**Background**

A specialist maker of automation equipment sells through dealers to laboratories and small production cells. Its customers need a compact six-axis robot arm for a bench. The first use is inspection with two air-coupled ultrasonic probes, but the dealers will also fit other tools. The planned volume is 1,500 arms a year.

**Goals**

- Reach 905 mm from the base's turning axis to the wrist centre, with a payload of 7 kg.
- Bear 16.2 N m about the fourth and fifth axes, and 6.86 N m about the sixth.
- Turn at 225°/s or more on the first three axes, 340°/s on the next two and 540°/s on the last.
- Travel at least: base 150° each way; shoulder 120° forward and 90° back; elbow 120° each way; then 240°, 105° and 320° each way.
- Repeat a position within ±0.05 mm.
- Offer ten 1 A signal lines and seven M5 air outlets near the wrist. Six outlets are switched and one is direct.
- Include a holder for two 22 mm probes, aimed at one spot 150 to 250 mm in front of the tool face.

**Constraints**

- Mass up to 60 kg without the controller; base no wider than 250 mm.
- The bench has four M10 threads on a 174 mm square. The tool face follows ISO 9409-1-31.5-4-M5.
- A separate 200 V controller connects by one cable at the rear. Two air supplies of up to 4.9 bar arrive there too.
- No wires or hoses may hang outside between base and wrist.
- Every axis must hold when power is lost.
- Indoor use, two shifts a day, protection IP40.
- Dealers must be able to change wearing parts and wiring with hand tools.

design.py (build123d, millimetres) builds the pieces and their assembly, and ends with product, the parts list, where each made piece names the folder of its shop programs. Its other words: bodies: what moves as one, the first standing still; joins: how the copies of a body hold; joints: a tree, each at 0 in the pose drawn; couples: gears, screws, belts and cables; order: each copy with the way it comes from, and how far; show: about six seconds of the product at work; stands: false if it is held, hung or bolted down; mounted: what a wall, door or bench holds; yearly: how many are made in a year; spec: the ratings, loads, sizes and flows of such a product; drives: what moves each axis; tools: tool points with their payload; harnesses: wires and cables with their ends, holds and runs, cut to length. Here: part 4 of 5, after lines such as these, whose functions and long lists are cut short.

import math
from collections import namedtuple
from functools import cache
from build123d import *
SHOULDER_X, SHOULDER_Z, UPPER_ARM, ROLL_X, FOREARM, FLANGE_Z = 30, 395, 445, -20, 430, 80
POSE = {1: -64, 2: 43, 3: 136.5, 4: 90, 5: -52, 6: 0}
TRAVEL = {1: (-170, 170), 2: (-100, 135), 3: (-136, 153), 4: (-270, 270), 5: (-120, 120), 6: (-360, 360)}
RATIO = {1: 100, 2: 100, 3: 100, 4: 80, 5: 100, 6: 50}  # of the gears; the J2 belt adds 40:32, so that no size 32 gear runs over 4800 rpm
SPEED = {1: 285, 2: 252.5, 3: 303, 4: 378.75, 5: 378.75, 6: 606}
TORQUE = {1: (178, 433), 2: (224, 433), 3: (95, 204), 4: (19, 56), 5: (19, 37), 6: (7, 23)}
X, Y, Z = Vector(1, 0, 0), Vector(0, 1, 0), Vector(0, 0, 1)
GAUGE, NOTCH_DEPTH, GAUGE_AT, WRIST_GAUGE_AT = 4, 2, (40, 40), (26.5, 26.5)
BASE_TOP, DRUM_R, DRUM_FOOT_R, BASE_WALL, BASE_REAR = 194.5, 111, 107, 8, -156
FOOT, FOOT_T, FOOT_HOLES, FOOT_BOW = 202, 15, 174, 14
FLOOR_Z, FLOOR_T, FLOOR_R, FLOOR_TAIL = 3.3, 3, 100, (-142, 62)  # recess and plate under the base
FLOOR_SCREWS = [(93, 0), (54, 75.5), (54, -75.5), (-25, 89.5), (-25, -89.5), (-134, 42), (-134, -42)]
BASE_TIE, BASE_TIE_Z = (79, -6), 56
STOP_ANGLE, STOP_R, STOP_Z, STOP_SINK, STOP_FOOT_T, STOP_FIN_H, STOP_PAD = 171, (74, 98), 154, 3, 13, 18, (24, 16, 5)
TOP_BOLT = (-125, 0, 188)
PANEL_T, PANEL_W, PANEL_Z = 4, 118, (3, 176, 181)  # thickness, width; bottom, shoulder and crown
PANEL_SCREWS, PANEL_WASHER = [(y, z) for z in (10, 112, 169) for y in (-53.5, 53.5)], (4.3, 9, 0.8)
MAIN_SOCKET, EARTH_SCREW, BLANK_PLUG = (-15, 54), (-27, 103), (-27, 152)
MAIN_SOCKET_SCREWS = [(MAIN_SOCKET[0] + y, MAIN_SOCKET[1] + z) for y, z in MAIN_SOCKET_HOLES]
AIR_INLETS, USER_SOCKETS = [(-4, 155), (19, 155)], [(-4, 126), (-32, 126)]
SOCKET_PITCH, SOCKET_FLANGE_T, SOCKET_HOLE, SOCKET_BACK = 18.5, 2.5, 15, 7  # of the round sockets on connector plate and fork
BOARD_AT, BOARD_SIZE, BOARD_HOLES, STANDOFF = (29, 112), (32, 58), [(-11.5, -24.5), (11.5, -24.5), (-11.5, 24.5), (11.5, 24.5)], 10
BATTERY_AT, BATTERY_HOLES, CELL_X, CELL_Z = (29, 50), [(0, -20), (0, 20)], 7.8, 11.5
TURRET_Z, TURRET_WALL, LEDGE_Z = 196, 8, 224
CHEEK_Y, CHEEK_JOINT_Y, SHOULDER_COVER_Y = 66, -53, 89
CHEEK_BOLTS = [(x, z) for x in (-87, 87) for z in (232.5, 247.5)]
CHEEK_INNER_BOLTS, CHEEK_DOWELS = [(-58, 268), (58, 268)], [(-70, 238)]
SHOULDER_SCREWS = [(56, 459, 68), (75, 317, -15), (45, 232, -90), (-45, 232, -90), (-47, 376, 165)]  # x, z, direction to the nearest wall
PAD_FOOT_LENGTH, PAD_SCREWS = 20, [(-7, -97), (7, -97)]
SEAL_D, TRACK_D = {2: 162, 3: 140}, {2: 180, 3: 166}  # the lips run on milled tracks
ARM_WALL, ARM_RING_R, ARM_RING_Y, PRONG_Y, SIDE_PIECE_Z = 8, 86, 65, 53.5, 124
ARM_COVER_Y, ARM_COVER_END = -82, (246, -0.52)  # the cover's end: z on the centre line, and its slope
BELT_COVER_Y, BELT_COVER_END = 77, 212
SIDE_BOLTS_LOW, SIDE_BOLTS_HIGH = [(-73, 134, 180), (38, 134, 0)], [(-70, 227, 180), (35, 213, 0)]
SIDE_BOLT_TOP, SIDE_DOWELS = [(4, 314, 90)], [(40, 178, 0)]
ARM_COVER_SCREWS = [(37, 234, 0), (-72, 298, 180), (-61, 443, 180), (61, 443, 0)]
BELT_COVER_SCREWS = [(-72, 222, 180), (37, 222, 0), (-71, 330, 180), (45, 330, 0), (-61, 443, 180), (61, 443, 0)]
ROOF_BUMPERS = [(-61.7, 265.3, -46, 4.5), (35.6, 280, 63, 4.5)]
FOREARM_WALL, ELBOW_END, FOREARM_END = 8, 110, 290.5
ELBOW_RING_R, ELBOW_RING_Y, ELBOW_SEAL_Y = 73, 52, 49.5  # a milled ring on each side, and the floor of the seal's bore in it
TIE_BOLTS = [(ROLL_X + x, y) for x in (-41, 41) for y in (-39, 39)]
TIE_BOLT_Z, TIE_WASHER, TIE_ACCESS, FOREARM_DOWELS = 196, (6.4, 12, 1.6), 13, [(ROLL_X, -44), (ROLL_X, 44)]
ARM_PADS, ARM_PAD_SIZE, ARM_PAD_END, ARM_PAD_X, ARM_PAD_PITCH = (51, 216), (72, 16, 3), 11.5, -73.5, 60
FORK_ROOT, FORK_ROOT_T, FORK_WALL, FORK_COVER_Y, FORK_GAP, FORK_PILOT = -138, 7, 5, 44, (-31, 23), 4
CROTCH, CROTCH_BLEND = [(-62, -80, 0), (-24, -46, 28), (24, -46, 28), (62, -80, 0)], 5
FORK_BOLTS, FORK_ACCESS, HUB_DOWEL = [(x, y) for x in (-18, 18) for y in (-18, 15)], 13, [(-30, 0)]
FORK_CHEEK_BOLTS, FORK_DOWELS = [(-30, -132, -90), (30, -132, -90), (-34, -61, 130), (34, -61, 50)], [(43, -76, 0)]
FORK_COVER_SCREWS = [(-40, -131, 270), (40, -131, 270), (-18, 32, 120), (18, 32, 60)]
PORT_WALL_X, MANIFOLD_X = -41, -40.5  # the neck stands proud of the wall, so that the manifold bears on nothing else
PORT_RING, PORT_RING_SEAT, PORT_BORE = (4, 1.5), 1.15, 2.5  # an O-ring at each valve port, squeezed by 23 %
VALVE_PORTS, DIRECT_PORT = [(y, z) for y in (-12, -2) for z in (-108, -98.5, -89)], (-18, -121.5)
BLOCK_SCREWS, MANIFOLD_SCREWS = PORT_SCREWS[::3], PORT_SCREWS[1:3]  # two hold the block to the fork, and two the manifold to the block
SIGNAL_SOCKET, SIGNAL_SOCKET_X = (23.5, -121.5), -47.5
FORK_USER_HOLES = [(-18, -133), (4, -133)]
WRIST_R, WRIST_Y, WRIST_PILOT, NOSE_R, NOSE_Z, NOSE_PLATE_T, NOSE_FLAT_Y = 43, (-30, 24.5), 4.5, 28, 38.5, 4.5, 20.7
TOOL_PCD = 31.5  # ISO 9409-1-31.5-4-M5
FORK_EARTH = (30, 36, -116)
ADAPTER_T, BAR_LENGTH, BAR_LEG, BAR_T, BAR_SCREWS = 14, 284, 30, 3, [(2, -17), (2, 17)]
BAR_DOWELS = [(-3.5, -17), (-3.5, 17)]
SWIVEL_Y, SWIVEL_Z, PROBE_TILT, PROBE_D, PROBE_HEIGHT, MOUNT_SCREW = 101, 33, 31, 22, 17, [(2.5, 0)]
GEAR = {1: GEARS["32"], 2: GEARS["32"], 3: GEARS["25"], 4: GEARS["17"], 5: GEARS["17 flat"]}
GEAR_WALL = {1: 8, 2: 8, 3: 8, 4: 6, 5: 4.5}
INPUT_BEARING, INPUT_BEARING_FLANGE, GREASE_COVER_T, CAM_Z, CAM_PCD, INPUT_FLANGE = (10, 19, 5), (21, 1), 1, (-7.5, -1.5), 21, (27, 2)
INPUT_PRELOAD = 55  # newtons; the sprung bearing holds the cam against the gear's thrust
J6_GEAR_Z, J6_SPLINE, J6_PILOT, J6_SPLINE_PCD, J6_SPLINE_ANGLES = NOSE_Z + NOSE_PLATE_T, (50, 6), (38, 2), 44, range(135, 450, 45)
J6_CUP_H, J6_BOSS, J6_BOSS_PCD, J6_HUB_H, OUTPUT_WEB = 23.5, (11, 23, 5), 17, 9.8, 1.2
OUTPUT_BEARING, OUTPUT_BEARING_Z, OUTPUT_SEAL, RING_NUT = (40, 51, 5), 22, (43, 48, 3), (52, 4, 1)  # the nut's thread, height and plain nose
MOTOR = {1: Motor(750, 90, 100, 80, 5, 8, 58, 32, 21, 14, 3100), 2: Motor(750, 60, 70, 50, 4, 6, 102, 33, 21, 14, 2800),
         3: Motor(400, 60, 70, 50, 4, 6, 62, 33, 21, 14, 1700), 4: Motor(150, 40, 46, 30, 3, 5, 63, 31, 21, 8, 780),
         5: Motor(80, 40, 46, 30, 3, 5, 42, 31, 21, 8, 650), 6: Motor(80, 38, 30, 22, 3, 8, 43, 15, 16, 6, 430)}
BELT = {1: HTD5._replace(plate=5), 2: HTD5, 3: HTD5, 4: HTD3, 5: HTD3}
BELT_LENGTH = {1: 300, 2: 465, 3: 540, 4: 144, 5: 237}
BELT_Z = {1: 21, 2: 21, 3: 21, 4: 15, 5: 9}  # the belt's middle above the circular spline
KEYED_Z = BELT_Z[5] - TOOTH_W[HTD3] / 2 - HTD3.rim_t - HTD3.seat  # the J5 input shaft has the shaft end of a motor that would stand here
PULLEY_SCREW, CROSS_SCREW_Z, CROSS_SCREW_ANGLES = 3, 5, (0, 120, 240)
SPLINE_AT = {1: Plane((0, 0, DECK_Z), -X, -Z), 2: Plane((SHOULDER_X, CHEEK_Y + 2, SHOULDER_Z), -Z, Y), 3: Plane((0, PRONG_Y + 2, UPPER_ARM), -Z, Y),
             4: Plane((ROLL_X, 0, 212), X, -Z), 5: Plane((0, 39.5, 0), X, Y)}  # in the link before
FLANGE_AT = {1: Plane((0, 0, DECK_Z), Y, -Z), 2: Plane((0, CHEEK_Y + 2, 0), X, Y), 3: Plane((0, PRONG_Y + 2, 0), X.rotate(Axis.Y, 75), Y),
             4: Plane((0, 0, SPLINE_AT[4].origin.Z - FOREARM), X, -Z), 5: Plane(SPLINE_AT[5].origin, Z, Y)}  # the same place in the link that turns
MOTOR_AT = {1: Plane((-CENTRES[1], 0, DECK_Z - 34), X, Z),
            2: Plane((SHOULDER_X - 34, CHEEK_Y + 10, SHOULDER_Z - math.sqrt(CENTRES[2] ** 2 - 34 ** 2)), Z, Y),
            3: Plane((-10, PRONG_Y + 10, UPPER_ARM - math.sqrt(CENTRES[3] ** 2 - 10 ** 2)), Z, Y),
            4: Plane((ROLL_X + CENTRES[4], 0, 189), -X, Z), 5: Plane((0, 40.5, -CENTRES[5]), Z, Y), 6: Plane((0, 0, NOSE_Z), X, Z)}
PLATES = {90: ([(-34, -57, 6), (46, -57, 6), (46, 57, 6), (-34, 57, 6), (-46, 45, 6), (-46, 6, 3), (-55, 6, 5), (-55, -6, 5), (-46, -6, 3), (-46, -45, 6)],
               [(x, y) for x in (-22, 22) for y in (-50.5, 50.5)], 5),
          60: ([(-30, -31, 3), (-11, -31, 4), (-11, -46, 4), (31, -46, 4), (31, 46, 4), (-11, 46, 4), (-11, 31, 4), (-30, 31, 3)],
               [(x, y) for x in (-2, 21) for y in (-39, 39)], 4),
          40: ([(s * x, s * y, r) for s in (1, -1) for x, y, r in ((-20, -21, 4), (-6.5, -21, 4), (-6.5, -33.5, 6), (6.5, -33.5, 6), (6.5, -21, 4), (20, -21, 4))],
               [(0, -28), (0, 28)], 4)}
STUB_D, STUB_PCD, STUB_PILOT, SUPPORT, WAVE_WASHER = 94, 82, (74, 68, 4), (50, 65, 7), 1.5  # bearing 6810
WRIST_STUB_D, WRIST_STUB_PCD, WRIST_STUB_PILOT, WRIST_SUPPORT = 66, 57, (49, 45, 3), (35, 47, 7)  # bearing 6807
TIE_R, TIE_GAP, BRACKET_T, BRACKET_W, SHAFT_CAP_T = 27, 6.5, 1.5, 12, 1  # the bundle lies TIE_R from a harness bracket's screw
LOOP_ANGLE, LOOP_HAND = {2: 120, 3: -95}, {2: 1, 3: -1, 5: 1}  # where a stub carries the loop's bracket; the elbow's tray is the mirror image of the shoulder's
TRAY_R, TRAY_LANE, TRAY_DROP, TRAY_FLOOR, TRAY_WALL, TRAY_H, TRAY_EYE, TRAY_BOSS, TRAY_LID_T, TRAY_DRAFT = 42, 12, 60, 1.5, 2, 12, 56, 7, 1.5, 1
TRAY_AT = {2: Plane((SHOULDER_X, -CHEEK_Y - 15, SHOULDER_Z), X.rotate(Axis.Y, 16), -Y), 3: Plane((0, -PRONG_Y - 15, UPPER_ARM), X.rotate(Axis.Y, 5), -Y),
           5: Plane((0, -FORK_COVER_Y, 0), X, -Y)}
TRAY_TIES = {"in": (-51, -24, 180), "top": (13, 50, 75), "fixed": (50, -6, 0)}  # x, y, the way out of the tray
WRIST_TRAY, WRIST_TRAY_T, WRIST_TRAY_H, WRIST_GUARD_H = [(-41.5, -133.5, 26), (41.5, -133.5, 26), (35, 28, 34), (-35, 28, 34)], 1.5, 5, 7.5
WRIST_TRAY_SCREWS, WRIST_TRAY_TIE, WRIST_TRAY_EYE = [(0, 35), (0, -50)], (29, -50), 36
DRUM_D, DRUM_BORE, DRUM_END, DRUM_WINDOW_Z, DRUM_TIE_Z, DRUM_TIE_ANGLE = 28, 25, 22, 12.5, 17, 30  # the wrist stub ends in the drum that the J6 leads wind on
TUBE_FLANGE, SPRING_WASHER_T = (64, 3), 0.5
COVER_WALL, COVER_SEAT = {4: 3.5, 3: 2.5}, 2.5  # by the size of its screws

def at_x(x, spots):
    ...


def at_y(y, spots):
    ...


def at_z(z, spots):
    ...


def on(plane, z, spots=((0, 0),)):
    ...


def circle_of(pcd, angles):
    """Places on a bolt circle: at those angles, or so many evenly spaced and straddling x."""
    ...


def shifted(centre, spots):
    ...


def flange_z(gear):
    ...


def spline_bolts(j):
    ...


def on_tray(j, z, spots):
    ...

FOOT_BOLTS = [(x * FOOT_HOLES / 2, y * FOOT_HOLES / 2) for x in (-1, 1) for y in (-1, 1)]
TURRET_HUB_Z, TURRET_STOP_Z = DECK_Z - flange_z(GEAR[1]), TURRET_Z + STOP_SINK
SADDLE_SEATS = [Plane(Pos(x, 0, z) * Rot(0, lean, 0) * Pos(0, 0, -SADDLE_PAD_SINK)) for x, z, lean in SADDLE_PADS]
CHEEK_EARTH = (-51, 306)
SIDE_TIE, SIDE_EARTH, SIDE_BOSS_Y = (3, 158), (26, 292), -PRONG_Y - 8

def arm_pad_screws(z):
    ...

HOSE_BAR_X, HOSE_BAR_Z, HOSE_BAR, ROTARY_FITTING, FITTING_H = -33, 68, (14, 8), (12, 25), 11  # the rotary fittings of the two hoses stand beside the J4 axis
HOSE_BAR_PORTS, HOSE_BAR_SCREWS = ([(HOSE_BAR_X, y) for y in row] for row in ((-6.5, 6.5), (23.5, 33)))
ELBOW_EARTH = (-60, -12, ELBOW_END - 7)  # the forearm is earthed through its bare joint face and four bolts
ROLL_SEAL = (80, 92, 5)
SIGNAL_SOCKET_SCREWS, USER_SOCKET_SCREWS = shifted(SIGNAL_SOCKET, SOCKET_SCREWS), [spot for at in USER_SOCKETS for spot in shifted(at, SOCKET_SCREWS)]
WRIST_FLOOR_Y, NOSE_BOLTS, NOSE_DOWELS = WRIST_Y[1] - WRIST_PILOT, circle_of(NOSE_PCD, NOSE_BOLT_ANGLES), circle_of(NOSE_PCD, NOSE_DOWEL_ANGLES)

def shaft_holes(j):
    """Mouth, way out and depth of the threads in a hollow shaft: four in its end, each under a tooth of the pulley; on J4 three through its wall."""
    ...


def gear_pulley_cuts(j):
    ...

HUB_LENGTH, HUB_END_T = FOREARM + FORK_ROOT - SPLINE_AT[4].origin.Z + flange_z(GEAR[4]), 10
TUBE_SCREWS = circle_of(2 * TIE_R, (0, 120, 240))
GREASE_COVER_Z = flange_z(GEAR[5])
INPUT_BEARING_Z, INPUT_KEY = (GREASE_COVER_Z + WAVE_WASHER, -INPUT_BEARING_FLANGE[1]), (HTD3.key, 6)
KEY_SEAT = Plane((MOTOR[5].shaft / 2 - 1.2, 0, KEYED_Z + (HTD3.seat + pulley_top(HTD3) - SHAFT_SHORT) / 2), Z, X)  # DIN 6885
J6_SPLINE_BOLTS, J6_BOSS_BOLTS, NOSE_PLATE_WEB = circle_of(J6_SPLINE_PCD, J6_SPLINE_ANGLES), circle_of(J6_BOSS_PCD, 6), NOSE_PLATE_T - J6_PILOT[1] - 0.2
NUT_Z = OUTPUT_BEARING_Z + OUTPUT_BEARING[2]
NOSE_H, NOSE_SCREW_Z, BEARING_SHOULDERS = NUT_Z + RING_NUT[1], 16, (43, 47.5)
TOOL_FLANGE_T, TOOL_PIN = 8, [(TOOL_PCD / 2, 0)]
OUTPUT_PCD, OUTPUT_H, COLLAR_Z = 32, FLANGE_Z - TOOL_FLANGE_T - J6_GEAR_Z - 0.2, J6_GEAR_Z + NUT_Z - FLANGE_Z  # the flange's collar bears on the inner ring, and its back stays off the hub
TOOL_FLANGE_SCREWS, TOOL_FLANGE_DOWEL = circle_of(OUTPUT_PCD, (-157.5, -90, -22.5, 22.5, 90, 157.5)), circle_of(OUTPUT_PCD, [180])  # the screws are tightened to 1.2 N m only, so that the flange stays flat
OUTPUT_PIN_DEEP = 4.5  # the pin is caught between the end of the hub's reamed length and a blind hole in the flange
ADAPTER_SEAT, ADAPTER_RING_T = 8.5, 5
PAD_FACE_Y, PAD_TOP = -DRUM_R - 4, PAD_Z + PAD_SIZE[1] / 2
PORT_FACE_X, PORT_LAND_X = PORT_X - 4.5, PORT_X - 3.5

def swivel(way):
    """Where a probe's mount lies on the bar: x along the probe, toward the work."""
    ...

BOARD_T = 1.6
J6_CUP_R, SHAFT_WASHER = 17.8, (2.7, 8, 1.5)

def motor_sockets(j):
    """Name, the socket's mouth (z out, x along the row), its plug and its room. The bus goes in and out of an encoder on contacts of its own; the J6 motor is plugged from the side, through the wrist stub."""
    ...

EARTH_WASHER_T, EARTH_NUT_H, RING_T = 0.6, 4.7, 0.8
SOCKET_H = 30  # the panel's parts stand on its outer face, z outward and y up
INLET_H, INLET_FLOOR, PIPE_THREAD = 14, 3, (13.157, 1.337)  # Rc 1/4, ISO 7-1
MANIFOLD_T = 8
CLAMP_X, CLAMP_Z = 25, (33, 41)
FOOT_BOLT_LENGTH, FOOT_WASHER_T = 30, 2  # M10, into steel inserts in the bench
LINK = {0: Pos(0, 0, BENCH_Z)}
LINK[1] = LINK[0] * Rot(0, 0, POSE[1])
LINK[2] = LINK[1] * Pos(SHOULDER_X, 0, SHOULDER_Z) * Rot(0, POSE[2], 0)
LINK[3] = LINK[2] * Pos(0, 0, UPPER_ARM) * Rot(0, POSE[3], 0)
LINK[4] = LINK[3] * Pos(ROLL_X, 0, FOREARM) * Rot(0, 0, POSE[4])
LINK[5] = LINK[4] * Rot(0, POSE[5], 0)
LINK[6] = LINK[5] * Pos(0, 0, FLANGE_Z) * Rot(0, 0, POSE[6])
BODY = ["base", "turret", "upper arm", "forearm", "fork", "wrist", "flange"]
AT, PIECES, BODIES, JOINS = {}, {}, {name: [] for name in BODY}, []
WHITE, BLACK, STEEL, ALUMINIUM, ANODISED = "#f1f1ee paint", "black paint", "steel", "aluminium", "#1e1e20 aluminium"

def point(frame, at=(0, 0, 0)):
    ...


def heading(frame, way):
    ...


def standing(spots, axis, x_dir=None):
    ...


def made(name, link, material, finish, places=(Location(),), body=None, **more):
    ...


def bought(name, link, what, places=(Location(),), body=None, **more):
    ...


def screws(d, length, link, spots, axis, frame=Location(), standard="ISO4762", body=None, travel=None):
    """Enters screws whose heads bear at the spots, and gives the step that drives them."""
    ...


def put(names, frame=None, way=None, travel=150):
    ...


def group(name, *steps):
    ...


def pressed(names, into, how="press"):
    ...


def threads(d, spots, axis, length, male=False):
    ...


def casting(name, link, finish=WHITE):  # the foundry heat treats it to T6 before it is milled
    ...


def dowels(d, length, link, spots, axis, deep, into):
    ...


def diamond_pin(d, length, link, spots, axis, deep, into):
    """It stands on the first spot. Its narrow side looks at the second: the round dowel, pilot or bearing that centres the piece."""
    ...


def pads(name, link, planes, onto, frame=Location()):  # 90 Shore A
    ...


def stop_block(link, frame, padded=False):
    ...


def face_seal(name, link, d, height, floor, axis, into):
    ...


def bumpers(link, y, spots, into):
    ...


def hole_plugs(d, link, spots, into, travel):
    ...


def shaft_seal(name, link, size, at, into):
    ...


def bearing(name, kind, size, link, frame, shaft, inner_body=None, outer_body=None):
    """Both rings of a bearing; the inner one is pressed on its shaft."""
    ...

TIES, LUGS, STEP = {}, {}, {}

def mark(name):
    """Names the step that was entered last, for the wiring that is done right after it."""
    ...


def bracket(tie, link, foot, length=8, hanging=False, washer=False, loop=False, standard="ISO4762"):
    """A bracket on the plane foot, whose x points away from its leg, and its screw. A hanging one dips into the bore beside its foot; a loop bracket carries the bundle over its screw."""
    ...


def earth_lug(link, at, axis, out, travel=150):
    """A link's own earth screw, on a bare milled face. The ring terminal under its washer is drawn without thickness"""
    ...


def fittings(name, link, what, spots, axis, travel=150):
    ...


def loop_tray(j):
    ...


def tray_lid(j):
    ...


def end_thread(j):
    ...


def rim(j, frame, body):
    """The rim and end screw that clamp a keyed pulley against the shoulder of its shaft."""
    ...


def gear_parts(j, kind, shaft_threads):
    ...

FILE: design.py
def gear_unit(j):
    """The strain wave unit of an axis with its pulley, and the tube or cap that keeps the harness off its shaft."""
    g, fixed, cover = GEAR[j], SPLINE_AT[j].location, FLANGE_AT[j].location * Pos(0, 0, flange_z(GEAR[j]) - GEAR[j].pilot_h)
    parts = gear_parts(j, "hat unit with hollow shaft, input bearings, crossed roller bearing and seals",
                       [thread for p, way, depth in shaft_holes(j) for thread in threads(PULLEY_SCREW, [p], -way, depth)])
    PULLEYS[j] = made(f"Gear pulley {g.size}{' large' * (j == 2)}", j - 1, "aluminium 6061-T6", ALUMINIUM, [fixed], f"J{j} input")
    steps = [put(parts), put(PULLEYS[j][0], LINK[j - 1] * fixed, Z)]
    for cut in gear_pulley_cuts(j):
        length, standard, sunk = (8, "ISO10642", 0.09) if cut.kind == "sink" else (20, "ISO7380", 0)
        steps.append(screws(PULLEY_SCREW, length, j - 1, [p - cut.axis * sunk for p in cut.spots], cut.axis, fixed, standard, f"J{j} input"))
    if j in (1, 4):
        steps += [put(made(f"J{j} guide tube", j, "acetal (POM)", "white plastic", [cover]), LINK[j] * cover, -Z),
                  screws(4, 8, j, at_z(-TUBE_FLANGE[1], TUBE_SCREWS[j == 1:]), -Z, cover, "ISO7380")]
    if j == 1:
        steps += bracket("J1", 1, cover * Pos(TIE_R, 0, -TUBE_FLANGE[1]) * Rot(180, 0, 0), 10, hanging=True)
    if j == 3:
        steps += [put(made("Shaft cap", 3, "steel DC01", "zinc steel", [cover * Pos(0, 0, -SHAFT_CAP_T)]), LINK[3], -Y), screws(4, 6, 3, at_z(-SHAFT_CAP_T, TUBE_SCREWS[1:]), -Z, cover, "ISO7380"),
                  *bracket("roll", 3, Plane(point(cover, (TIE_R, 0, -SHAFT_CAP_T)), X, -Y).location)]
    return group(f"J{j} gear", *steps)


def wrist_gear():
    """The bare J5 gear, with the shaft and the two bearings that it lacks."""
    frame, body = SPLINE_AT[5].location, "J5 input"
    parts = gear_parts(5, "flat hat with crossed roller bearing and its seal, without shaft, input bearings or covers", threads(3, at_z(CAM_Z[0], circle_of(CAM_PCD, 4)), Z, CAM_Z[1] - CAM_Z[0]))
    shaft = made("Input shaft", 4, "steel C45", "blackened steel", [frame], body)
    return group("J5 gear", put(parts), put(shaft, LINK[4], -Y), screws(3, 8, 4, at_z(CAM_Z[0] - INPUT_FLANGE[1], circle_of(CAM_PCD, 4)), -Z, frame, "ISO7380", body),
                 *(put(bearing(f"Bearing {number}", f"ball bearing {number}-2RS", INPUT_BEARING, 4, frame * Pos(0, 0, z), shaft[0], body, housing), LINK[4], way)
                   for number, z, housing, way in zip(("6800", "F6800"), INPUT_BEARING_Z, ("wrist", "fork"), (-Y, Y))))


def flange_screws(j, length):
    g, plane = GEAR[j], FLANGE_AT[j]
    return screws(g.screw, length, j, on(plane, -g.spline_h, circle_of(g.flange_pcd, g.flange_n)), plane.z_dir)


def spline_screws(j, length):
    g, plane = GEAR[j], SPLINE_AT[j]
    return screws(g.screw, length, j - 1, on(plane, GEAR_WALL[j], spline_bolts(j)), plane.z_dir)


PULLEYS = {}


def servo(j):
    m, frame = MOTOR[j], [MOTOR_AT[j].location]
    what = f"AC servo motor J{j}, {m.watts} W 200 V, {m.square} mm frame, short keyed shaft, with 24 V spring brake and 17 bit absolute encoder" + ", shaft seal, 120 ohm bus terminator and sockets in its side" * (j == 6)
    face = threads(m.screw, at_z(0, circle_of(m.pcd, 4)), -Z, m.flange) if j == 6 else []
    return (bought(f"J{j} stator", j - 1, what, frame, grams=round(0.55 * m.grams), finish=BLACK, threads=face)
            + bought(f"J{j} brake", j - 1, what, frame, grams=round(0.2 * m.grams), finish="dark grey paint")
            + bought(f"J{j} encoder", j - 1, what, frame, grams=round(0.05 * m.grams), finish="#a02820 plastic")
            + bought(f"J{j} rotor", j - 1, what, frame, f"J{j} motor", grams=round(0.2 * m.grams), finish=STEEL, threads=end_thread(j)))


def motor_unit(j):
    """Motor, plate, pulley, belt and rim, put together on the bench."""
    m, belt, frame, link, body = MOTOR[j], BELT[j], MOTOR_AT[j].location, j - 1, f"J{j} motor"
    bench, gear = LINK[link] * frame, SPLINE_AT[j]
    to_motor = MOTOR_AT[j].origin - gear.origin
    run = Plane(on(gear, BELT_Z[j])[0], to_motor - gear.z_dir * to_motor.dot(gear.z_dir), gear.z_dir)
    PULLEYS[j] += made(f"Motor pulley {belt.pitch}M", link, "aluminium 6061-T6", ALUMINIUM, [frame], body)
    return group(f"J{j} drive", put(servo(j)), put(made(f"Motor plate {m.square}", link, "mild steel S235", "zinc steel", [frame]), bench, Z),
                 screws(m.screw, 2 * math.ceil((m.flange + belt.plate) / 2), link, at_z(-m.flange, circle_of(m.pcd, 4)), -Z, frame), put(PULLEYS[j][1], bench, Z),
                 put(bought(f"J{j} belt", link, f"toothed belt HTD {BELT_LENGTH[j]}-{belt.pitch}M-{belt.width}, high-torque grade", [run.location], material="rubber CR", finish="black rubber"), bench, Z),
                 *rim(j, frame, body))


def support(j, y):
    """The hollow stub on the cable side of a hinge, with its bearing; y is the shoulder."""
    frame = Plane((0, y, 0), X if j == 5 else -Z, -Y).location
    bench, size, number = LINK[j] * frame, WRIST_SUPPORT if j == 5 else SUPPORT, 6807 if j == 5 else 6810
    stub = made("Wrist stub" if j == 5 else "Bearing stub", j, "steel C45", "blackened steel", [frame])
    rings = bearing(f"Bearing {number}", f"ball bearing {number}-2RS C3", size, j, frame, stub[0], outer_body=BODY[j - 1])
    foot = Pos(TIE_R, 0, -9) * Rot(180, 0, 0)
    ties = bracket(f"J{j}", j, frame * foot, 6, washer=True) + bracket(f"J{j} loop", j, frame * Rot(0, 0, LOOP_ANGLE[j]) * foot, 6, hanging=True, washer=True, loop=True) if j < 5 else []
    return group(f"J{j} support", put(stub), put(rings, bench, Z), *ties)


def wave_washer(size, link, y, body, newtons=None):
    force = f", {newtons} N at {WAVE_WASHER} high" if newtons else ""
    return put(bought(f"Wave washer {size[1]}", link, f"wave spring washer for a {size[1]} mm bearing, 3 high when free{force}", standing([Y * y], -Y), body,
                      material="spring steel", finish="blackened steel", grams=round(size[1] / 20)), LINK[link], Y)


def support_washer(j):
    size = WRIST_SUPPORT if j == 5 else SUPPORT
    return wave_washer(size, j, SUPPORT_Y[j] - size[2], BODY[j - 1])


def cover(name, link, y, spots, size):
    way = Y * math.copysign(1, y)
    return [put(made(name, link, "aluminium A380", WHITE), LINK[link], way), screws(size, 2 * size + 2, link, at_y(y + way.Y * COVER_SEAT, spots), way)]


def forearm_pad(z):
    return [put(made("Forearm pad", 3, "aluminium 6061-T6", "#8d8d8a aluminium", [Pos(ARM_PAD_X, 0, z)]), LINK[3], -X),
            screws(4, 10, 3, at_x(ARM_PAD_X - ARM_PAD_SIZE[2] + 0.12, arm_pad_screws(z)), -X, standard="ISO10642")]


# ---------------------------------------------------------------- order of assembly, from the base out
# The screws of gear units, links and stops are class 12.9 in zinc flake; these, all on motors and pulleys, and the ring nut get threadlocker, which has no join
SUPPORT_Y = {2: -CHEEK_Y - 1, 3: -PRONG_Y - 1, 5: FORK_GAP[0] - 1}
ORDER = [put(casting("Base", 0)), *stop_block(0, Pos(0, 0, STOP_Z) * Rot(0, 0, 180), padded=True),
         face_seal("J1 seal", 0, 2 * DRUM_R - 4, TURRET_Z - BASE_TOP + 2, Z * (BASE_TOP - 2), Z, "Base-1"),
         gear_unit(1),
         group("turret", put(casting("Turret", 1)), put("@J1 gear", LINK[1], -Z), flange_screws(1, 30), *stop_block(1, Pos(0, 0, TURRET_STOP_Z) * Rot(180, 0, 0)),
               *pads("Saddle pad", 1, SADDLE_SEATS, "Turret-1")),
         put("@turret", LINK[0], Z), spline_screws(1, 20),
         motor_unit(1), put("@J1 drive", LINK[0], -Z, 200), screws(5, 14, 0, on(MOTOR_AT[1], 0, PLATES[90][1]), -Z),
         *bracket("base", 0, Plane((*BASE_TIE, BASE_TIE_Z), X, -Z).location)]
mark("base")

ORDER += [gear_unit(2), support(2, SUPPORT_Y[2]),
          group("upper arm", put(casting("Upper arm", 2)), put("@J2 gear", LINK[2], Y), flange_screws(2, 30), put("@J2 support", LINK[2], -Y),
                screws(4, 10, 2, at_y(SUPPORT_Y[2] + 6.2, circle_of(STUB_PCD, 4)), -Y),
                *(face_seal("J2 seal", 2, SEAL_D[2], 3, way * (ARM_RING_Y - 2), way, "Upper arm-1") for way in (Y, -Y)), *bumpers(2, -30, ROOF_BUMPERS, "Upper arm-1")),
          put("@upper arm", LINK[1], -Y, 260), spline_screws(2, 20),
          motor_unit(2), put("@J2 drive", LINK[1], Y, 220), screws(4, 12, 1, on(MOTOR_AT[2], BELT[2].plate, PLATES[60][1]), Y),
          diamond_pin(5, 12, 1, at_y(CHEEK_JOINT_Y, [*CHEEK_DOWELS, (SHOULDER_X, SHOULDER_Z)]), -Y, 6.5, "Turret-1"),
          group("turret cheek", put(casting("Turret cheek", 1)), support_washer(2)),
          put("@turret cheek", LINK[1], -Y), screws(6, 16, 1, at_y(CHEEK_JOINT_Y - 5, CHEEK_BOLTS), -Y), screws(6, 25, 1, at_y(CHEEK_JOINT_Y - 14, CHEEK_INNER_BOLTS), -Y), loop_tray(2)]
mark("J2 tray")
ORDER += [*earth_lug(1, at_y(-CHEEK_Y - 7, [CHEEK_EARTH])[0], -Y, -Z), *tray_lid(2)]

ORDER += [gear_unit(3), support(3, SUPPORT_Y[3]),
          group("hose bar", put(made("Hose bar", 3, "aluminium 6061-T6", ALUMINIUM, [Pos(0, 0, HOSE_BAR_Z)])), fittings("Hose fitting", 3, "push-in fitting M5", at_z(HOSE_BAR_Z, HOSE_BAR_PORTS), -Z),
                fittings("Rotary fitting", 3, "straight rotary push-in fitting M5 for 4 mm hose, ball bearing, 500 rpm", at_z(HOSE_BAR_Z + HOSE_BAR[1], HOSE_BAR_PORTS), Z)),
          group("elbow", put(casting("Elbow housing", 3)), put("@J3 gear", LINK[3], Y), flange_screws(3, 25), put("@J3 support", LINK[3], -Y),
                screws(4, 10, 3, at_y(SUPPORT_Y[3] + 6.2, circle_of(STUB_PCD, 4)), -Y),
                *(face_seal("J3 seal", 3, SEAL_D[3], PRONG_Y - ELBOW_SEAL_Y, way * ELBOW_SEAL_Y, way, "Elbow housing-1") for way in (Y, -Y)), *forearm_pad(ARM_PADS[0]),
                dowels(5, 12, 3, at_z(ELBOW_END, FOREARM_DOWELS[1:]), Z, 6.5, "Elbow housing-1"), diamond_pin(5, 12, 3, at_z(ELBOW_END, FOREARM_DOWELS), Z, 6.5, "Elbow housing-1"),
                put("@hose bar", LINK[3], Z), screws(5, 16, 3, at_z(HOSE_BAR_Z + HOSE_BAR[1], HOSE_BAR_SCREWS), Z)),
          put("@elbow", LINK[2], -Y, 260), spline_screws(3, 16),
          motor_unit(3), put("@J3 drive", LINK[2], Y, 220), screws(4, 10, 2, on(MOTOR_AT[3], BELT[3].plate, PLATES[60][1]), Y),
          diamond_pin(5, 12, 2, at_y(-PRONG_Y, [*SIDE_DOWELS, (0, UPPER_ARM)]), -Y, 6.5, "Upper arm-1"),
          group("side piece", put(casting("Arm side piece", 2)), support_washer(3), *bracket("prong", 2, Plane(at_y(-PRONG_Y, [SIDE_TIE])[0], X, Y).location)),
          put("@side piece", LINK[2], -Y), screws(5, 12, 2, at_y(-PRONG_Y - 4, SIDE_BOLTS_LOW), -Y), screws(6, 35, 2, at_y(-PRONG_Y - 23, SIDE_BOLTS_HIGH), -Y),
          screws(6, 20, 2, at_y(SIDE_BOSS_Y, SIDE_BOLT_TOP), -Y), loop_tray(3)]
mark("J3 tray")
ORDER += [*earth_lug(2, at_y(SIDE_BOSS_Y, [SIDE_EARTH])[0], -Y, -Z), *tray_lid(3), *earth_lug(3, Vector(ELBOW_EARTH), Z, X, 80)]

HUB = Pos(0, 0, FORK_ROOT - HUB_LENGTH)
ORDER += [gear_unit(4),
          group("roll hub", put(made("Roll hub", 4, "steel C45", "blackened steel", [HUB])),
                *bracket("J4", 4, Plane((TIE_R, 0, FORK_ROOT - HUB_END_T), X, -Z).location, hanging=True, standard="ISO7380"),
                diamond_pin(5, 12, 4, at_z(FORK_ROOT, [*HUB_DOWEL, (0, 0)]), Z, 6.5, "Roll hub-1"), put("@J4 gear", LINK[4], -Z), flange_screws(4, 25)),
          motor_unit(4),
          group("forearm", put(casting("Forearm", 3)), put("@roll hub", LINK[3], Z), spline_screws(4, 12), put("@J4 drive", LINK[3], -Z),
                screws(4, 10, 3, on(MOTOR_AT[4], 0, PLATES[40][1]), -Z),
                shaft_seal("J4 seal", 3, ROLL_SEAL, Pos(ROLL_X, 0, FOREARM_END - 4), "Forearm-1"), *forearm_pad(ARM_PADS[1])),
          put("@forearm", LINK[3], Z, 60), put(bought("Tie washer", 3, "ISO7089 M6", standing(at_z(TIE_BOLT_Z, TIE_BOLTS), Z)), LINK[3], Z),  # 300 HV
          screws(6, 100, 3, at_z(TIE_BOLT_Z + TIE_WASHER[2], TIE_BOLTS), Z), hole_plugs(TIE_ACCESS, 3, at_z(FOREARM_END, TIE_BOLTS), "Forearm-1", 30)]
mark("forearm")

ORDER += [group("fork", put(casting("Wrist fork", 4)), diamond_pin(3, 8, 4, at_y(FORK_GAP[0], [*FORK_DOWELS, (0, 0)]), -Y, 4.5, "Wrist fork-1")),
          put("@fork", LINK[4], Z, 30), screws(5, 16, 4, at_z(FORK_ROOT + FORK_ROOT_T, FORK_BOLTS), Z, travel=200),
          hole_plugs(FORK_ACCESS, 4, at_z(CROTCH[1][1] - 1.5, FORK_BOLTS), "Wrist fork-1", 110), *earth_lug(4, Vector(FORK_EARTH), -Y, Z, 80),
          group("port block", put(made("Port block", 4, "aluminium 6061-T6", ALUMINIUM)),
                fittings("Hose fitting", 4, "push-in fitting M5", at_x(MANIFOLD_X, [DIRECT_PORT]), X),
                fittings("Port plug", 4, "blanking plug M5 with seal", at_x(PORT_FACE_X, [*VALVE_PORTS, DIRECT_PORT]), -X),
                put(bought("Port O-ring", 4, "O-ring {} x {}, NBR 70".format(*PORT_RING), standing(at_x(MANIFOLD_X - PORT_RING_SEAT, VALVE_PORTS), X),
                           material="rubber NBR", finish="black rubber"), LINK[4], X)),
          put("@port block", LINK[4], -X, 60), screws(3, 8, 4, at_x(PORT_LAND_X, BLOCK_SCREWS), -X, standard="ISO7380"),
          {"put": bought("Valve manifold", 4, "bottom-ported manifold with three double solenoid valves, 24 V 0.4 W, push-in supply and silenced exhaust", finish="light grey plastic", grams=110,
                         threads=threads(3, at_x(MANIFOLD_X, MANIFOLD_SCREWS), X, MANIFOLD_T)), "path": [heading(LINK[4], X * 14), heading(LINK[4], Y * -70)]},
          screws(3, 16, 4, at_x(PORT_LAND_X, MANIFOLD_SCREWS), -X, standard="ISO7380"),
          put(bought("Signal socket", 4, "round flange socket, 10 pins, 1 A, with dust cap", standing(at_x(SIGNAL_SOCKET_X, [SIGNAL_SOCKET]), -X, Y), finish="black plastic", grams=18), LINK[4], -X),
          screws(2.5, 6, 4, at_x(SIGNAL_SOCKET_X - SOCKET_FLANGE_T, SIGNAL_SOCKET_SCREWS), -X), screws(3, 6, 4, at_x(-47, FORK_USER_HOLES), -X, standard="ISO7380")]

J6_GEAR = dict(what="strain wave reducer, high-torque cup set without housing or bearing, with keyed hub and tapped clamp ring, size 14, 50:1", material="alloy steel 42CrMo4", finish=STEEL)
J6_FIXED, J6_TURNING, J5_KEYED = Pos(0, 0, J6_GEAR_Z), Pos(0, 0, J6_GEAR_Z - FLANGE_Z), SPLINE_AT[5].location * Pos(0, 0, KEYED_Z)
PULLEYS[5] = made("Motor pulley 3M", 4, "aluminium 6061-T6", ALUMINIUM, [J5_KEYED], "J5 input")
ORDER += [group("J6 drive", put(servo(6)), put(made("Nose plate", 5, "steel C45", "blackened steel", [Pos(0, 0, NOSE_Z)]), LINK[5], Z),
                screws(3, 8, 5, at_z(NOSE_Z + NOSE_PLATE_WEB, circle_of(MOTOR[6].pcd, 4)), Z, standard="ISO7380")),
          group("J6 output", put(made("Output hub", 6, "alloy steel 42CrMo4", "blackened steel", [J6_TURNING])),
                put(bearing("Output bearing", "slim crossed roller bearing", OUTPUT_BEARING, 6, J6_TURNING * Pos(0, 0, OUTPUT_BEARING_Z), "Output hub-1", outer_body="wrist"), LINK[6], Z),
                diamond_pin(3, 8, 6, at_z(-TOOL_FLANGE_T, [*TOOL_FLANGE_DOWEL, (0, 0)]), Z, OUTPUT_PIN_DEEP, "Output hub-1")),
          group("ring nut", put(made("Ring nut", 5, "steel C45", "blackened steel", [J6_FIXED * Pos(0, 0, NUT_Z)], threads=threads(RING_NUT[0], [Z * RING_NUT[1]], -Z, RING_NUT[1] - RING_NUT[2], True))),
                shaft_seal("J6 seal", 5, OUTPUT_SEAL, J6_FIXED * Pos(0, 0, NOSE_H - OUTPUT_SEAL[2]), "Ring nut-1")),
          wrist_gear(), support(5, SUPPORT_Y[5]),
          group("wrist", put(casting("Wrist body", 5, BLACK)), dowels(3, 8, 5, at_z(NOSE_Z, NOSE_DOWELS[1:]), Z, 4.5, "Wrist body-1"),
                diamond_pin(3, 8, 5, at_z(NOSE_Z, NOSE_DOWELS), Z, 4.5, "Wrist body-1"),
                put(made("Grease cover", 5, "steel C45", "blackened steel", [FLANGE_AT[5].location * Pos(0, 0, GREASE_COVER_Z)]), LINK[5], Y),
                wave_washer(INPUT_BEARING, 5, SPLINE_AT[5].origin.Y + INPUT_BEARING_Z[0], "wrist", INPUT_PRELOAD), put("@J5 gear", LINK[5], Y), flange_screws(5, 16),
                put("@J6 drive", LINK[5], Z), screws(3, 10, 5, at_z(J6_GEAR_Z - 0.09, NOSE_BOLTS), Z, standard="ISO10642"),
                put(bought("J6 circular spline", 5, places=[J6_FIXED], grams=45, **J6_GEAR)
                    + bought("J6 flexspline", 6, places=[J6_TURNING], grams=22, threads=threads(4, at_z(J6_CUP_H, J6_BOSS_BOLTS), -Z, J6_BOSS[2]), **J6_GEAR)
                    + bought("J6 wave generator", 5, places=[J6_FIXED], body="J6 motor", grams=38, **J6_GEAR), LINK[5], Z),
                put(bought("Shaft washer", 5, "thick washer {} x {} x {}, 300 HV".format(*SHAFT_WASHER), [J6_FIXED * Pos(0, 0, J6_HUB_H)], "J6 motor", material="steel C45", finish="zinc steel"), LINK[5], Z),
                screws(2.5, 8, 5, [Z * (J6_HUB_H + SHAFT_WASHER[2])], Z, J6_FIXED, body="J6 motor"),
                put(made("Nose housing", 5, "steel C45", "blackened steel", [J6_FIXED], threads=threads(RING_NUT[0], [Z * NOSE_H], -Z, RING_NUT[1] - RING_NUT[2])), LINK[5], Z),
                screws(3, 20, 5, at_z(NOSE_SCREW_Z, J6_SPLINE_BOLTS), Z, J6_FIXED),
                put("@J6 output", LINK[6], Z), screws(4, 6, 6, at_z(J6_CUP_H + OUTPUT_WEB, J6_BOSS_BOLTS), Z, J6_TURNING),
                put(made("Tool flange", 6, "stainless steel 303", STEEL), LINK[6], Z), screws(3, 8, 6, at_z(-4.5, TOOL_FLANGE_SCREWS), Z), put("@ring nut", LINK[5], Z),
                put("@J5 support", LINK[5], -Y), screws(3, 10, 5, at_y(WRIST_Y[0] + 0.09, circle_of(WRIST_STUB_PCD, 4)), -Y, standard="ISO10642")),
          put("@wrist", LINK[4], -Y, 100), spline_screws(5, 10),
          put(bought("Shaft key", 4, "parallel key DIN 6885 A {0} x {0} x {1}".format(*INPUT_KEY), [SPLINE_AT[5].location * KEY_SEAT.location], "J5 input", material="steel C45", finish=STEEL), LINK[4], X, 60),
          put(PULLEYS[5][0], LINK[4], Y), motor_unit(5), put("@J5 drive", LINK[4], Y), screws(4, 8, 4, on(MOTOR_AT[5], BELT[5].plate, PLATES[40][1]), Y), *rim(5, J5_KEYED, "J5 input"),
          group("fork cheek", put(casting("Fork cheek", 4)), support_washer(5)),
          put("@fork cheek", LINK[4], -Y, 40), screws(4, 16, 4, at_y(4.5 - FORK_COVER_Y, FORK_CHEEK_BOLTS), -Y, travel=60),
          put(made("Wrist tray", 4, "acetal (POM)", "white plastic", [TRAY_AT[5].location]), LINK[4], -Y, 40),
          screws(3, 6, 4, on(TRAY_AT[5], WRIST_TRAY_T, WRIST_TRAY_SCREWS), -Y, standard="ISO7380", travel=40)]
mark("J5 tray")

# The connector plate is fitted out on the bench, and goes on with the harness.
PANEL_X, RINGS_X = BASE_REAR - PANEL_T, BASE_REAR + EARTH_WASHER_T + EARTH_NUT_H
INSIDE_PANEL = Plane((BASE_REAR, 0, 0), Y, X).location
BOARD = INSIDE_PANEL * Pos(*BOARD_AT, STANDOFF)
MAIN = Plane(at_x(PANEL_X, [MAIN_SOCKET])[0], -Y, -X).location
HEAVY_DUTY = "heavy-duty bulkhead connector, size 6B, 55 crimp contacts 10 A 250 V and a leading earth, with locking lever"
ORDER += [group("panel", put(made("Connector plate", 0, "aluminium 5052-H32", ALUMINIUM, [Plane((PANEL_X, 0, 0), Y, X).location])),
                put(bought("Main socket", 0, HEAVY_DUTY, [MAIN], finish="nickel", grams=190) + bought("Socket lever", 0, HEAVY_DUTY, [MAIN], finish="black plastic", grams=25), LINK[0], -X),
                screws(4, 8, 0, at_x(PANEL_X - 4, MAIN_SOCKET_SCREWS), -X),
                put(bought("Air inlet", 0, "bulkhead union Rc 1/4 to push-in, M14x1", standing(at_x(PANEL_X, AIR_INLETS), -X), material="brass C360", finish="brass",
                           threads=[{"male": False, "d": PIPE_THREAD[0], "pitch": PIPE_THREAD[1], "from": [0, 0, INLET_H], "to": [0, 0, INLET_FLOOR]}, *threads(14, [Vector()], -Z, 10, True)]), LINK[0], -X),
                put(bought("User socket", 0, "round flange socket, 12 pins, 1 A, with dust cap", standing(at_x(PANEL_X, USER_SOCKETS), -X, -Y), finish="black plastic", grams=18), LINK[0], -X),
                screws(2.5, 6, 0, at_x(PANEL_X - SOCKET_FLANGE_T, USER_SOCKET_SCREWS), -X),
                put(bought("Inlet nut", 0, "lock nut M14x1, 17 across flats", standing(at_x(BASE_REAR, AIR_INLETS), X, Z), material="brass C360", finish="brass",
                           threads=threads(14, [Vector()], Z, 5)), LINK[0], X),
                put(bought("Blanking plug", 0, "blanking plug M16x1", standing(at_x(PANEL_X, [BLANK_PLUG]), -X), material="brass C360", finish="nickel",
                           threads=threads(16, [Vector()], -Z, 6, True)), LINK[0], -X),
                put(bought("Earth screw", 0, "ISO4762 M5x20", standing(at_x(PANEL_X, [EARTH_SCREW]), -X), finish="zinc steel"), LINK[0], -X),
                put(bought("Toothed washer", 0, "toothed washer 5.3 x 10", standing(at_x(BASE_REAR, [EARTH_SCREW]), X), material="spring steel", finish="zinc steel"), LINK[0], X),
                # The first nut bonds the stud to the plate, and the second clamps three ring terminals on the first.
                put(bought("Earth nut", 0, "ISO4032 M5", standing(at_x(RINGS_X - EARTH_NUT_H, [EARTH_SCREW]), X)), LINK[0], X),
                put(bought("Earth lock nut", 0, "ISO7040 M5", standing(at_x(RINGS_X + 3 * RING_T, [EARTH_SCREW]), X)), LINK[0], X),
                put(bought("Standoff", 0, "hexagon standoff M3 x 10, male-female", standing(at_x(BASE_REAR, shifted(BOARD_AT, BOARD_HOLES)), X), material="brass C360", finish="nickel",
                           threads=threads(3, [Vector()], -Z, PANEL_T, True) + threads(3, [Z * STANDOFF], -Z, 7)), LINK[0], X),
                put(made("Junction board", 0, "FR4", "green", [BOARD]), LINK[0], X), screws(3, 6, 0, at_z(BOARD_T, BOARD_HOLES), Z, BOARD, "ISO7380"),
                put(bought("Battery holder", 0, "holder for two AA cells, with a plus lead for each", [INSIDE_PANEL * Pos(*BATTERY_AT)], finish="black plastic", grams=12), LINK[0], X),
                screws(3, 6, 0, at_x(BASE_REAR + 2, shifted(BATTERY_AT, BATTERY_HOLES)), X, standard="ISO7380"),
                put(pressed(bought("Backup cell", 0, "lithium cell ER14505 (AA), 3.6 V", standing(at_x(BASE_REAR + CELL_Z, shifted(BATTERY_AT, [(-CELL_X, -25.15), (CELL_X, -25.15)])), Z),
                                   finish="#5a3d8a plastic", grams=18), "Battery holder-1", "snap"), LINK[0], X)),
          put("@panel", LINK[0], -X), put(bought("Panel washer", 0, "ISO7089 M4", standing(at_x(PANEL_X, PANEL_SCREWS), -X)), LINK[0], -X),
          screws(4, 12, 0, at_x(PANEL_X - PANEL_WASHER[2], PANEL_SCREWS), -X)]

ORDER += [put(made("Turret pad", 1, "aluminium 6061-T6", ALUMINIUM), LINK[1], -Y), screws(5, 25, 1, at_z(PAD_TOP - 0.5, PAD_SCREWS), Z, travel=40),
          put(made("Bottom plate", 0, "steel DC01", "zinc steel", [Pos(0, 0, FLOOR_Z - FLOOR_T)]), LINK[0], -Z),
          screws(4, 10, 0, at_z(FLOOR_Z - FLOOR_T + 0.12, FLOOR_SCREWS), -Z, standard="ISO10642"),
          *cover("Shoulder cable cover", 1, -SHOULDER_COVER_Y, SHOULDER_SCREWS, 4), *cover("Shoulder belt cover", 1, SHOULDER_COVER_Y, SHOULDER_SCREWS, 4),
          *cover("Arm cable cover", 2, ARM_COVER_Y, ARM_COVER_SCREWS, 4), *cover("Arm belt cover", 2, BELT_COVER_Y, BELT_COVER_SCREWS, 4),
          put(pressed(bought("Gauge plug", 4, f"barbed push-in rubber plug {GAUGE} mm, with 5 mm head", standing(at_y(-FORK_COVER_Y, [WRIST_GAUGE_AT]), -Y),
                             material="rubber NBR", finish="black rubber"), "Fork cheek-1"), LINK[4], -Y, 40),
          *cover("Fork cable cover", 4, -FORK_COVER_Y, FORK_COVER_SCREWS, 3), *cover("Fork belt cover", 4, FORK_COVER_Y, FORK_COVER_SCREWS, 3),
          put(bought("Top spacer", 0, "steel spacer 8.4 x 13 x 7", [Pos(TOP_BOLT)], material="free-cutting steel 11SMnPb30", finish="zinc steel"), LINK[0], Z),
          screws(8, 20, 0, [Vector(TOP_BOLT) + Z * 7], Z)]

# On site: bench bolts, main plug and the probe bar.
ORDER += [{"put": bought(name, 0, what, standing(at_z(z, pair), Z)), "path": [[0, 0, 50], [0, 8 * pair[0][1], 0]]}
          for pair in (FOOT_BOLTS[::2], FOOT_BOLTS[1::2]) for name, what, z in (("Foot washer", "ISO7089 M10", FOOT_T), ("Foot bolt", f"ISO4017 M10x{FOOT_BOLT_LENGTH}", FOOT_T + FOOT_WASHER_T))]
ORDER += [put(pressed(bought("Main plug", 0, "heavy-duty hood, size 6B, with insert and M40 gland", [MAIN * Pos(0, 0, SOCKET_H)], finish="nickel", grams=420), "Socket lever-1", "snap"), LINK[0], -X),
          group("adapter", put(made("Tool adapter", 6, "aluminium 6061-T6", ANODISED)), diamond_pin(5, 12, 6, at_z(0, [*TOOL_PIN, (0, 0)]), -Z, 6.5, "Tool adapter-1"),
                dowels(3, 8, 6, at_z(ADAPTER_T, BAR_DOWELS[1:]), Z, 5, "Tool adapter-1"), diamond_pin(3, 8, 6, at_z(ADAPTER_T, BAR_DOWELS), Z, 5, "Tool adapter-1")),
          put("@adapter", LINK[6], Z, 40), screws(5, 16, 6, at_z(ADAPTER_SEAT, circle_of(TOOL_PCD, 4)), Z, travel=40)]
BAR_STEPS = [put(made("Probe bar", 6, "aluminium 6063-T6", ALUMINIUM))]
PROBES = []
for hand, side in (("Left", -1), ("Right", 1)):
    mount = swivel(side).location
    PROBES.append(mount * Plane((0, 0, PROBE_HEIGHT), z_dir=X).location)
    probe = bought("Probe", 6, "air-coupled ultrasonic probe 22 mm", PROBES[-1:], finish="stainless steel", grams=70)
    BAR_STEPS += [put(bought(f"{hand} probe mount", 6, f"kinematic vee mount with clamp arm, {hand.lower()} hand", [mount], material="aluminium 6061-T6", finish=BLACK, grams=80,
                             threads=threads(4, at_z(0, MOUNT_SCREW), Z, 5) + threads(4, [Vector(CLAMP_X, 0, CLAMP_Z[1])], -Z, 8)), LINK[6] * mount, Z),
                  screws(4, 8, 6, at_z(-BAR_T, MOUNT_SCREW), -Z, mount), put(probe, LINK[6] * mount, X, 80),
                  put(bought("Thumb screw", 6, "knurled thumb screw M4 x 14", [mount * Pos(CLAMP_X, 0, PROBE_HEIGHT + PROBE_D / 2)], material="stainless steel 303", finish="stainless steel",
                             threads=threads(4, [Vector()], Z, 14, True)), LINK[6] * mount, Z),
                  put(pressed(bought("Probe plug", 6, "push-on coaxial plug with boot", PROBES[-1:], finish="black plastic", grams=12), probe[0]), LINK[6] * mount, -X)]
ORDER += [group("probe bar", *BAR_STEPS), put("@probe bar", LINK[6], Z, 40), screws(4, 10, 6, at_z(ADAPTER_T + BAR_T, BAR_SCREWS), Z, travel=50)]

# ================================================================ joints and drives
# The ranges are the controller's. Past them J1, J2 and J3 meet padded stops, and the nose meets the fork; J4 and J6 have no stop.
JOINTS = [{"name": f"J{j}", "type": "hinge", "on": BODY[j - 1], "moves": BODY[j], "at": point(LINK[j], FLANGE_AT[j].origin if j in (1, 4) else (0, 0, (COLLAR_Z - OUTPUT_BEARING[2] / 2) * (j == 6))),
           "axis": heading(LINK[j], Z if j in (1, 4, 6) else Y), "range": [end - POSE[j] for end in TRAVEL[j]]} for j in POSE]
JOINTS += [{"name": f"J{j} {what}", "type": "hinge", "on": BODY[j - 1], "moves": f"J{j} {what}", "at": point(LINK[j - 1], plane.origin), "axis": heading(LINK[j - 1], Z if j in (1, 4, 6) else Y)}
           for what, planes in (("input", SPLINE_AT), ("motor", MOTOR_AT)) for j, plane in planes.items()]
COUPLES = [{"follows": f"J{j} {'motor' if j == 6 else 'input'}", "drive": f"J{j}", "ratio": -RATIO[j], "between": [f"J{j} wave generator-1", f"J{j} flexspline-1"], "unit": True} for j in POSE]
COUPLES += [{"follows": f"J{j} motor", "drive": f"J{j} input", "between": PULLEYS[j][::-1], "belt": f"J{j} belt-1"} for j in BELT]
DRIVES = [{"joint": f"J{j}", "by": [f"J{j} stator-1", f"J{j} rotor-1"], "rated": TORQUE[j][0], "peak": TORQUE[j][1], "speed": SPEED[j], "brake": True} for j in POSE]

# ================================================================ wiring
# The controller stands in a cabinet of its own, and all that the arm needs comes through the main plug:
#   motors    one amplifier an axis, three phases at 200 V: 4.1, 4.1, 2.6, 1.6, 0.9 and 0.9 A, three times that for peaks; pins 1 to 18, and the next row stays empty
#   brakes    one 24 V output and its return an axis, 0.4 to 0.2 A, pins 25 to 36
#   encoders  24 V and one screened RS-485 pair, pins 37 to 41. The junction board makes their 5 V (0.42 A, 0.1 V lost up to J6), earths the screen,
#             and adds 3.6 V from the backup cells, each behind its diode. The bus loops through each encoder and is terminated in the last.
#   earth     from the plug's leading contact to the stud on the connector plate; from there an AWG18 trunk, with a splice in each link for its lug and its motor: 0.08 ohm to J6
#   stop      both channels of the stop and guard circuit drop the amplifiers' supply and the brakes' 24 V, and the springs close the brakes
#   user      ten lines of 1 A from the first user socket to the socket on the fork; six valve coils and their 24 V from the second; two air lines
PHASE_AMPS, BRAKE_AMPS, ENCODER_AMPS = {1: 4.1, 2: 4.1, 3: 2.6, 4: 1.6, 5: 0.9, 6: 0.9}, {1: 0.4, 2: 0.35, 3: 0.35, 4: 0.25, 5: 0.25, 6: 0.2}, 0.07
SUPPLY, PAIR = [("ENC5V", "red"), ("GND", "black"), ("VBAT", "orange")], [("SD+", "blue"), ("SD-", "violet"), ("SCREEN", "screen")]  # in the order of their pins
COLOURS = ["brown", "red", "orange", "yellow", "green", "blue", "violet", "grey", "white", "black"]
POWER_PINS = {j: (1, 2, 5, 4, 8, 6) if j in (4, 5) else (1, 2, 4, 3, 6, 5) for j in POSE}  # U, V, W, the brake's two and earth; the plugs of eight have an empty column before the brake
Line = namedtuple("Line", "net source load gauge colour amps axis")
PHASES = [Line(f"{phase}{j}", f"main.{3 * j - 2 + k}", f"J{j} motor.{POWER_PINS[j][k]}", 20 if j < 4 else 24, colour, PHASE_AMPS[j], j)
          for j in POSE for k, (phase, colour) in enumerate(zip("UVW", ("red", "white", "black")))]
LINES = [*(Line(f"BRAKE{j}{end}", f"main.{23 + 2 * j + k}", f"J{j} motor.{POWER_PINS[j][3 + k]}", 26, colour, BRAKE_AMPS[j], j)
           for j in POSE for k, (end, colour) in enumerate(zip("AB", ("yellow", "brown")))),
         *(Line(f"USER{n}", f"user in.{n}", f"user out.{n}", 28, COLOURS[n - 1], 1, 5) for n in range(1, 11)),
         *(Line(f"VALVE{n}" if n < 7 else "VALVE24V", f"valves in.{n}", f"valves.{n}", 28, COLOURS[n - 1], 0.05, 5) for n in range(1, 8))]


def lead(net, start, end, gauge, colour, amps):
    return [net, start, end, f"AWG{gauge} PTFE flex 600 V {colour}", amps]


def stage(first, last):
    """The wires of the harness that serves those axes: it takes them from the plug pairs before it, and hands the rest on to the next."""
    wires = []
    for plug, lines in (("phases", PHASES), ("lines", LINES)):
        here, onward = ([line for line in lines if line.axis >= axis] for axis in (first, last + 1))
        wires += [lead(line.net, f"{plug} in.{k}" if first > 1 else line.source, f"{plug} out.{onward.index(line) + 1}" if line in onward else line.load, *line[3:6])
                  for k, line in enumerate(here, 1)]
    return wires


def earth(start, end, gauge=18):
    return lead("PE", start, end, gauge, "green-yellow", 0)


def motor_earth(start, j):
    return earth(start, f"J{j} motor.{POWER_PINS[j][5]}", 20)


def bus_supply(j, start, end, skip=0):
    """From one plug to the next that feeds the encoder of axis j; skip counts the pins that the bus came in by."""
    amps = round(ENCODER_AMPS * (1 if j == 1 else 7 - j), 2)
    return [lead(net, f"{start}.{skip + k}", f"{end}.{k}", 22 if k < 3 and 1 < j < 6 else 26, colour, amps if k < 3 else 0.001) for k, (net, colour) in enumerate(SUPPLY, 1)]


def bus_pair(start, end, first=4, last=4, mm2=0.08, d=2.1):
    return {"kind": f"2x{mm2} twisted screened robot cable", "d": d, "from": start, "to": end,
            "cores": [[net, str(first + k), str(last + k), colour, 0.02] for k, (net, colour) in enumerate(PAIR)]}


def motor_plugs(j, after=None):
    return {f"J{j} {name}": {"on": f"J{j} encoder-1", "by": plug, "at": point(frame := LINK[j - 1] * MOTOR_AT[j].location * mouth.location), "out": heading(frame, Z),
                             "row": heading(frame, X), "fitted_in_place": j == 5,  # the crimped contacts are threaded through J4, and then pushed into their housing
                             **({"keyed": "by colour"} if j in (2, 3) and name != "motor" else {}), **({"after": after} if after else {})}
            for name, mouth, plug, _ in motor_sockets(j)}


def contacts(copy, by, z, numbers, columns, pitch, earth=None, **more):
    """The backs of a socket's contacts, in rows about its axis."""
    name, number = copy.rsplit("-", 1)
    frame, rows = AT[name][int(number) - 1], 7 if columns == 6 else 3
    pins = {str(n): point(frame, (((n - 1) % columns - (columns - 1) / 2) * pitch, ((n - 1) // columns - (rows - 1) / 2) * pitch, z)) for n in numbers}
    if earth:
        pins["PE"] = point(frame, (*earth, z))
    return {"on": copy, "by": by, "at": [round(sum(c) / len(pins), 3) for c in zip(*pins.values())], "out": heading(frame, -Z), "pins": pins, **more}


def terminal(copy, by, link, at, out, **more):
    return {"on": copy, "by": by, "at": point(LINK[link], at), "out": heading(LINK[link], out), **more}


def tie(name, link, along, step):
    return {"tie": TIES[name][0], "at": TIES[name][1], "along": heading(LINK[link], along), "after": STEP[step]}


def in_tray(j, *spots):
    return via(j - 1, *on_tray(j, -FORK_COVER_Y - DRUM_Y if j == 5 else TRAY_FLOOR + TRAY_H / 2, spots))


def on_drum(*spots):
    return [Vector(p).rotate(Axis.Y, -DRUM_TIE_ANGLE) for p in spots]


def loop_ties(j):
    """The ties of a hinge: three on its tray, one that goes round with the stub, and one on the axis behind it."""
    frame, step = LINK[j - 1] * TRAY_AT[j].location, f"J{j} tray"
    return {**{f"J{j} {name}": {"tie": STEP[step], "at": in_tray(j, spot)[0], "along": heading(frame, -Y.rotate(Axis.Z, LOOP_HAND[j] * spot[2])), "after": STEP[step]} for name, spot in TRAY_TIES.items()},
            f"J{j} loop": tie(f"J{j} loop", j, X.rotate(Axis.Y, -LOOP_ANGLE[j]) * -LOOP_HAND[j], step), f"J{j}": tie(f"J{j}", j, Y, step)}


def loop_runs(j):
    """Only the loop in the tray moves, and it only bends."""
    length, spots = LOOPS[j]
    return [{"via": [f"J{j} in", 122, *in_tray(j, (-51, 5), (-38, 38)), f"J{j} top", 73, f"J{j} fixed"], "cover": "braid"}, [f"J{j} fixed", length, *in_tray(j, *spots), f"J{j} loop"],
            {"via": [f"J{j} loop", 90, *via(j, *((x, SUPPORT_Y[j] + y, z) for x, y, z in THROUGH_STUB[j])), f"J{j}"], "cover": "braid"}]


def breakout(link, at, along):
    return {"at": point(LINK[link], at), "along": heading(LINK[link], Vector(along).normalized())}


def via(link, *spots):
    return [point(LINK[link], p) for p in spots]


def splice(link, at, along):
    return {"by": "splice", "body": BODY[link], **breakout(link, at, along)}


def inline(by, link, at, out, row, *ends, **more):
    """Both halves of a plug pair, by harness and end; out is the way that the first leaves."""
    return {end: {"by": by, "body": BODY[link], "at": point(LINK[link], at), "out": heading(LINK[link], way), "row": heading(LINK[link], row), "mates": other, **more}
            for end, other, way in zip(ends, ends[::-1], (out, -out))}


def halves(harness):
    return {name.split(".")[1]: end for name, end in PAIRS.items() if name.startswith(harness + ".")}


PAIRS = {**inline("Mini-Fit 2x8", 0, (-32, -56, 44), -X, Z, "Panel.phases out", "Arm.phases in"), **inline("DF11 2x14", 0, (-32, -73, 44), -X, Z, "Panel.lines out", "Arm.lines in"),
         **inline("Micro-Fit 2x5", 2, (-30, -88, 292), -Z, X, "Arm.phases out", "Wrist.phases in"), **inline("DF11 2x12", 2, (-32, -72, 292), -Z, X, "Arm.lines out", "Wrist.lines in"),
         **inline("fitting", 2, (-53, -73, 292), -Z, X, "Arm.union 1", "Wrist.union 1"), **inline("fitting", 2, (-50, -85, 292), -Z, X, "Arm.union 2", "Wrist.union 2"),
         **inline("Nano-Fit 2x3", 4, (2, -49, -41.5), -X, Z, "Wrist.J6 motor", "J6 jumper.J6 motor", after=STEP["J5 tray"]),
         **inline("JST GH 6", 4, (2, -48, -31.5), -X, Z, "Wrist.J6 encoder", "J6 jumper.J6 encoder", after=STEP["J5 tray"])}
PAIRS["Wrist.J6 motor"]["fitted_in_place"] = PAIRS["Wrist.J6 encoder"]["fitted_in_place"] = True
J1_PLUGS, ARM_PLUGS, J6_PLUGS = motor_plugs(1), {**motor_plugs(2, STEP["J2 tray"]), **motor_plugs(3, STEP["J3 tray"])}, motor_plugs(6)
WRIST_PLUGS = {"J3 onward": ARM_PLUGS.pop("J3 onward"), **motor_plugs(4), **motor_plugs(5, "@J5 drive")}
STUD = [terminal("Earth screw-1", "ring M5", 0, (RINGS_X + k * RING_T, *EARTH_SCREW), out.normalized(), row=[1, 0, 0]) for k, out in enumerate((Y, -Z, Y - Z))]
J6_WIRES = [*(lead(line.net, line.load, line.load[3:], *line[3:6]) for line in PHASES + LINES if line.axis == 6),
            earth(f"J6 motor.{POWER_PINS[6][5]}", f"motor.{POWER_PINS[6][5]}", 22), *bus_supply(6, "J6 encoder", "encoder")]
BASE_LOOP = [(58, 34, 40), (40, 70, 34), (4, 70, 26), (0, 28, 24), (0, 2, 48), (0, 0, 80), (0, 2, 110), (0, 3, 140)]
BASE_LOOP_RISE = 22  # it is tied so that it rises, which keeps it off the bottom plate
LOOPS = {2: (248, [(44, -30), (27, -47), (3, -52), (-20, -42), (-34, -22), (-36, 2), (-27, 25), (-5, 35), (17, 24)]),
         3: (262, [(48, -40), (40, -75), (20, -93), (-10, -92), (-30, -70), (-34, -35), (-30, -5)]),
         5: (268, [(31, -79), (27, -103), (4, -119), (-21, -112), (-32, -90), (-32, -66), (-30, -37), (-27, -9), (-18, 10)])}
THROUGH_STUB = {2: [(23, -20, -4), (6, -14, -12), (-9, 2, -3), (-3, 19, 1)], 3: [(-19, -20, -13), (0, -14, -13), (9, 2, 1), (2, 19, 2)]}
DRUM_Y = SUPPORT_Y[5] - DRUM_TIE_Z
J4_SLACK, HOSE = [(50, -22, 0), (36, -34, -16), (20, -36, 8), (14, -16, 40)], {"kind": "PU hose 4x2.5", "d": 4}
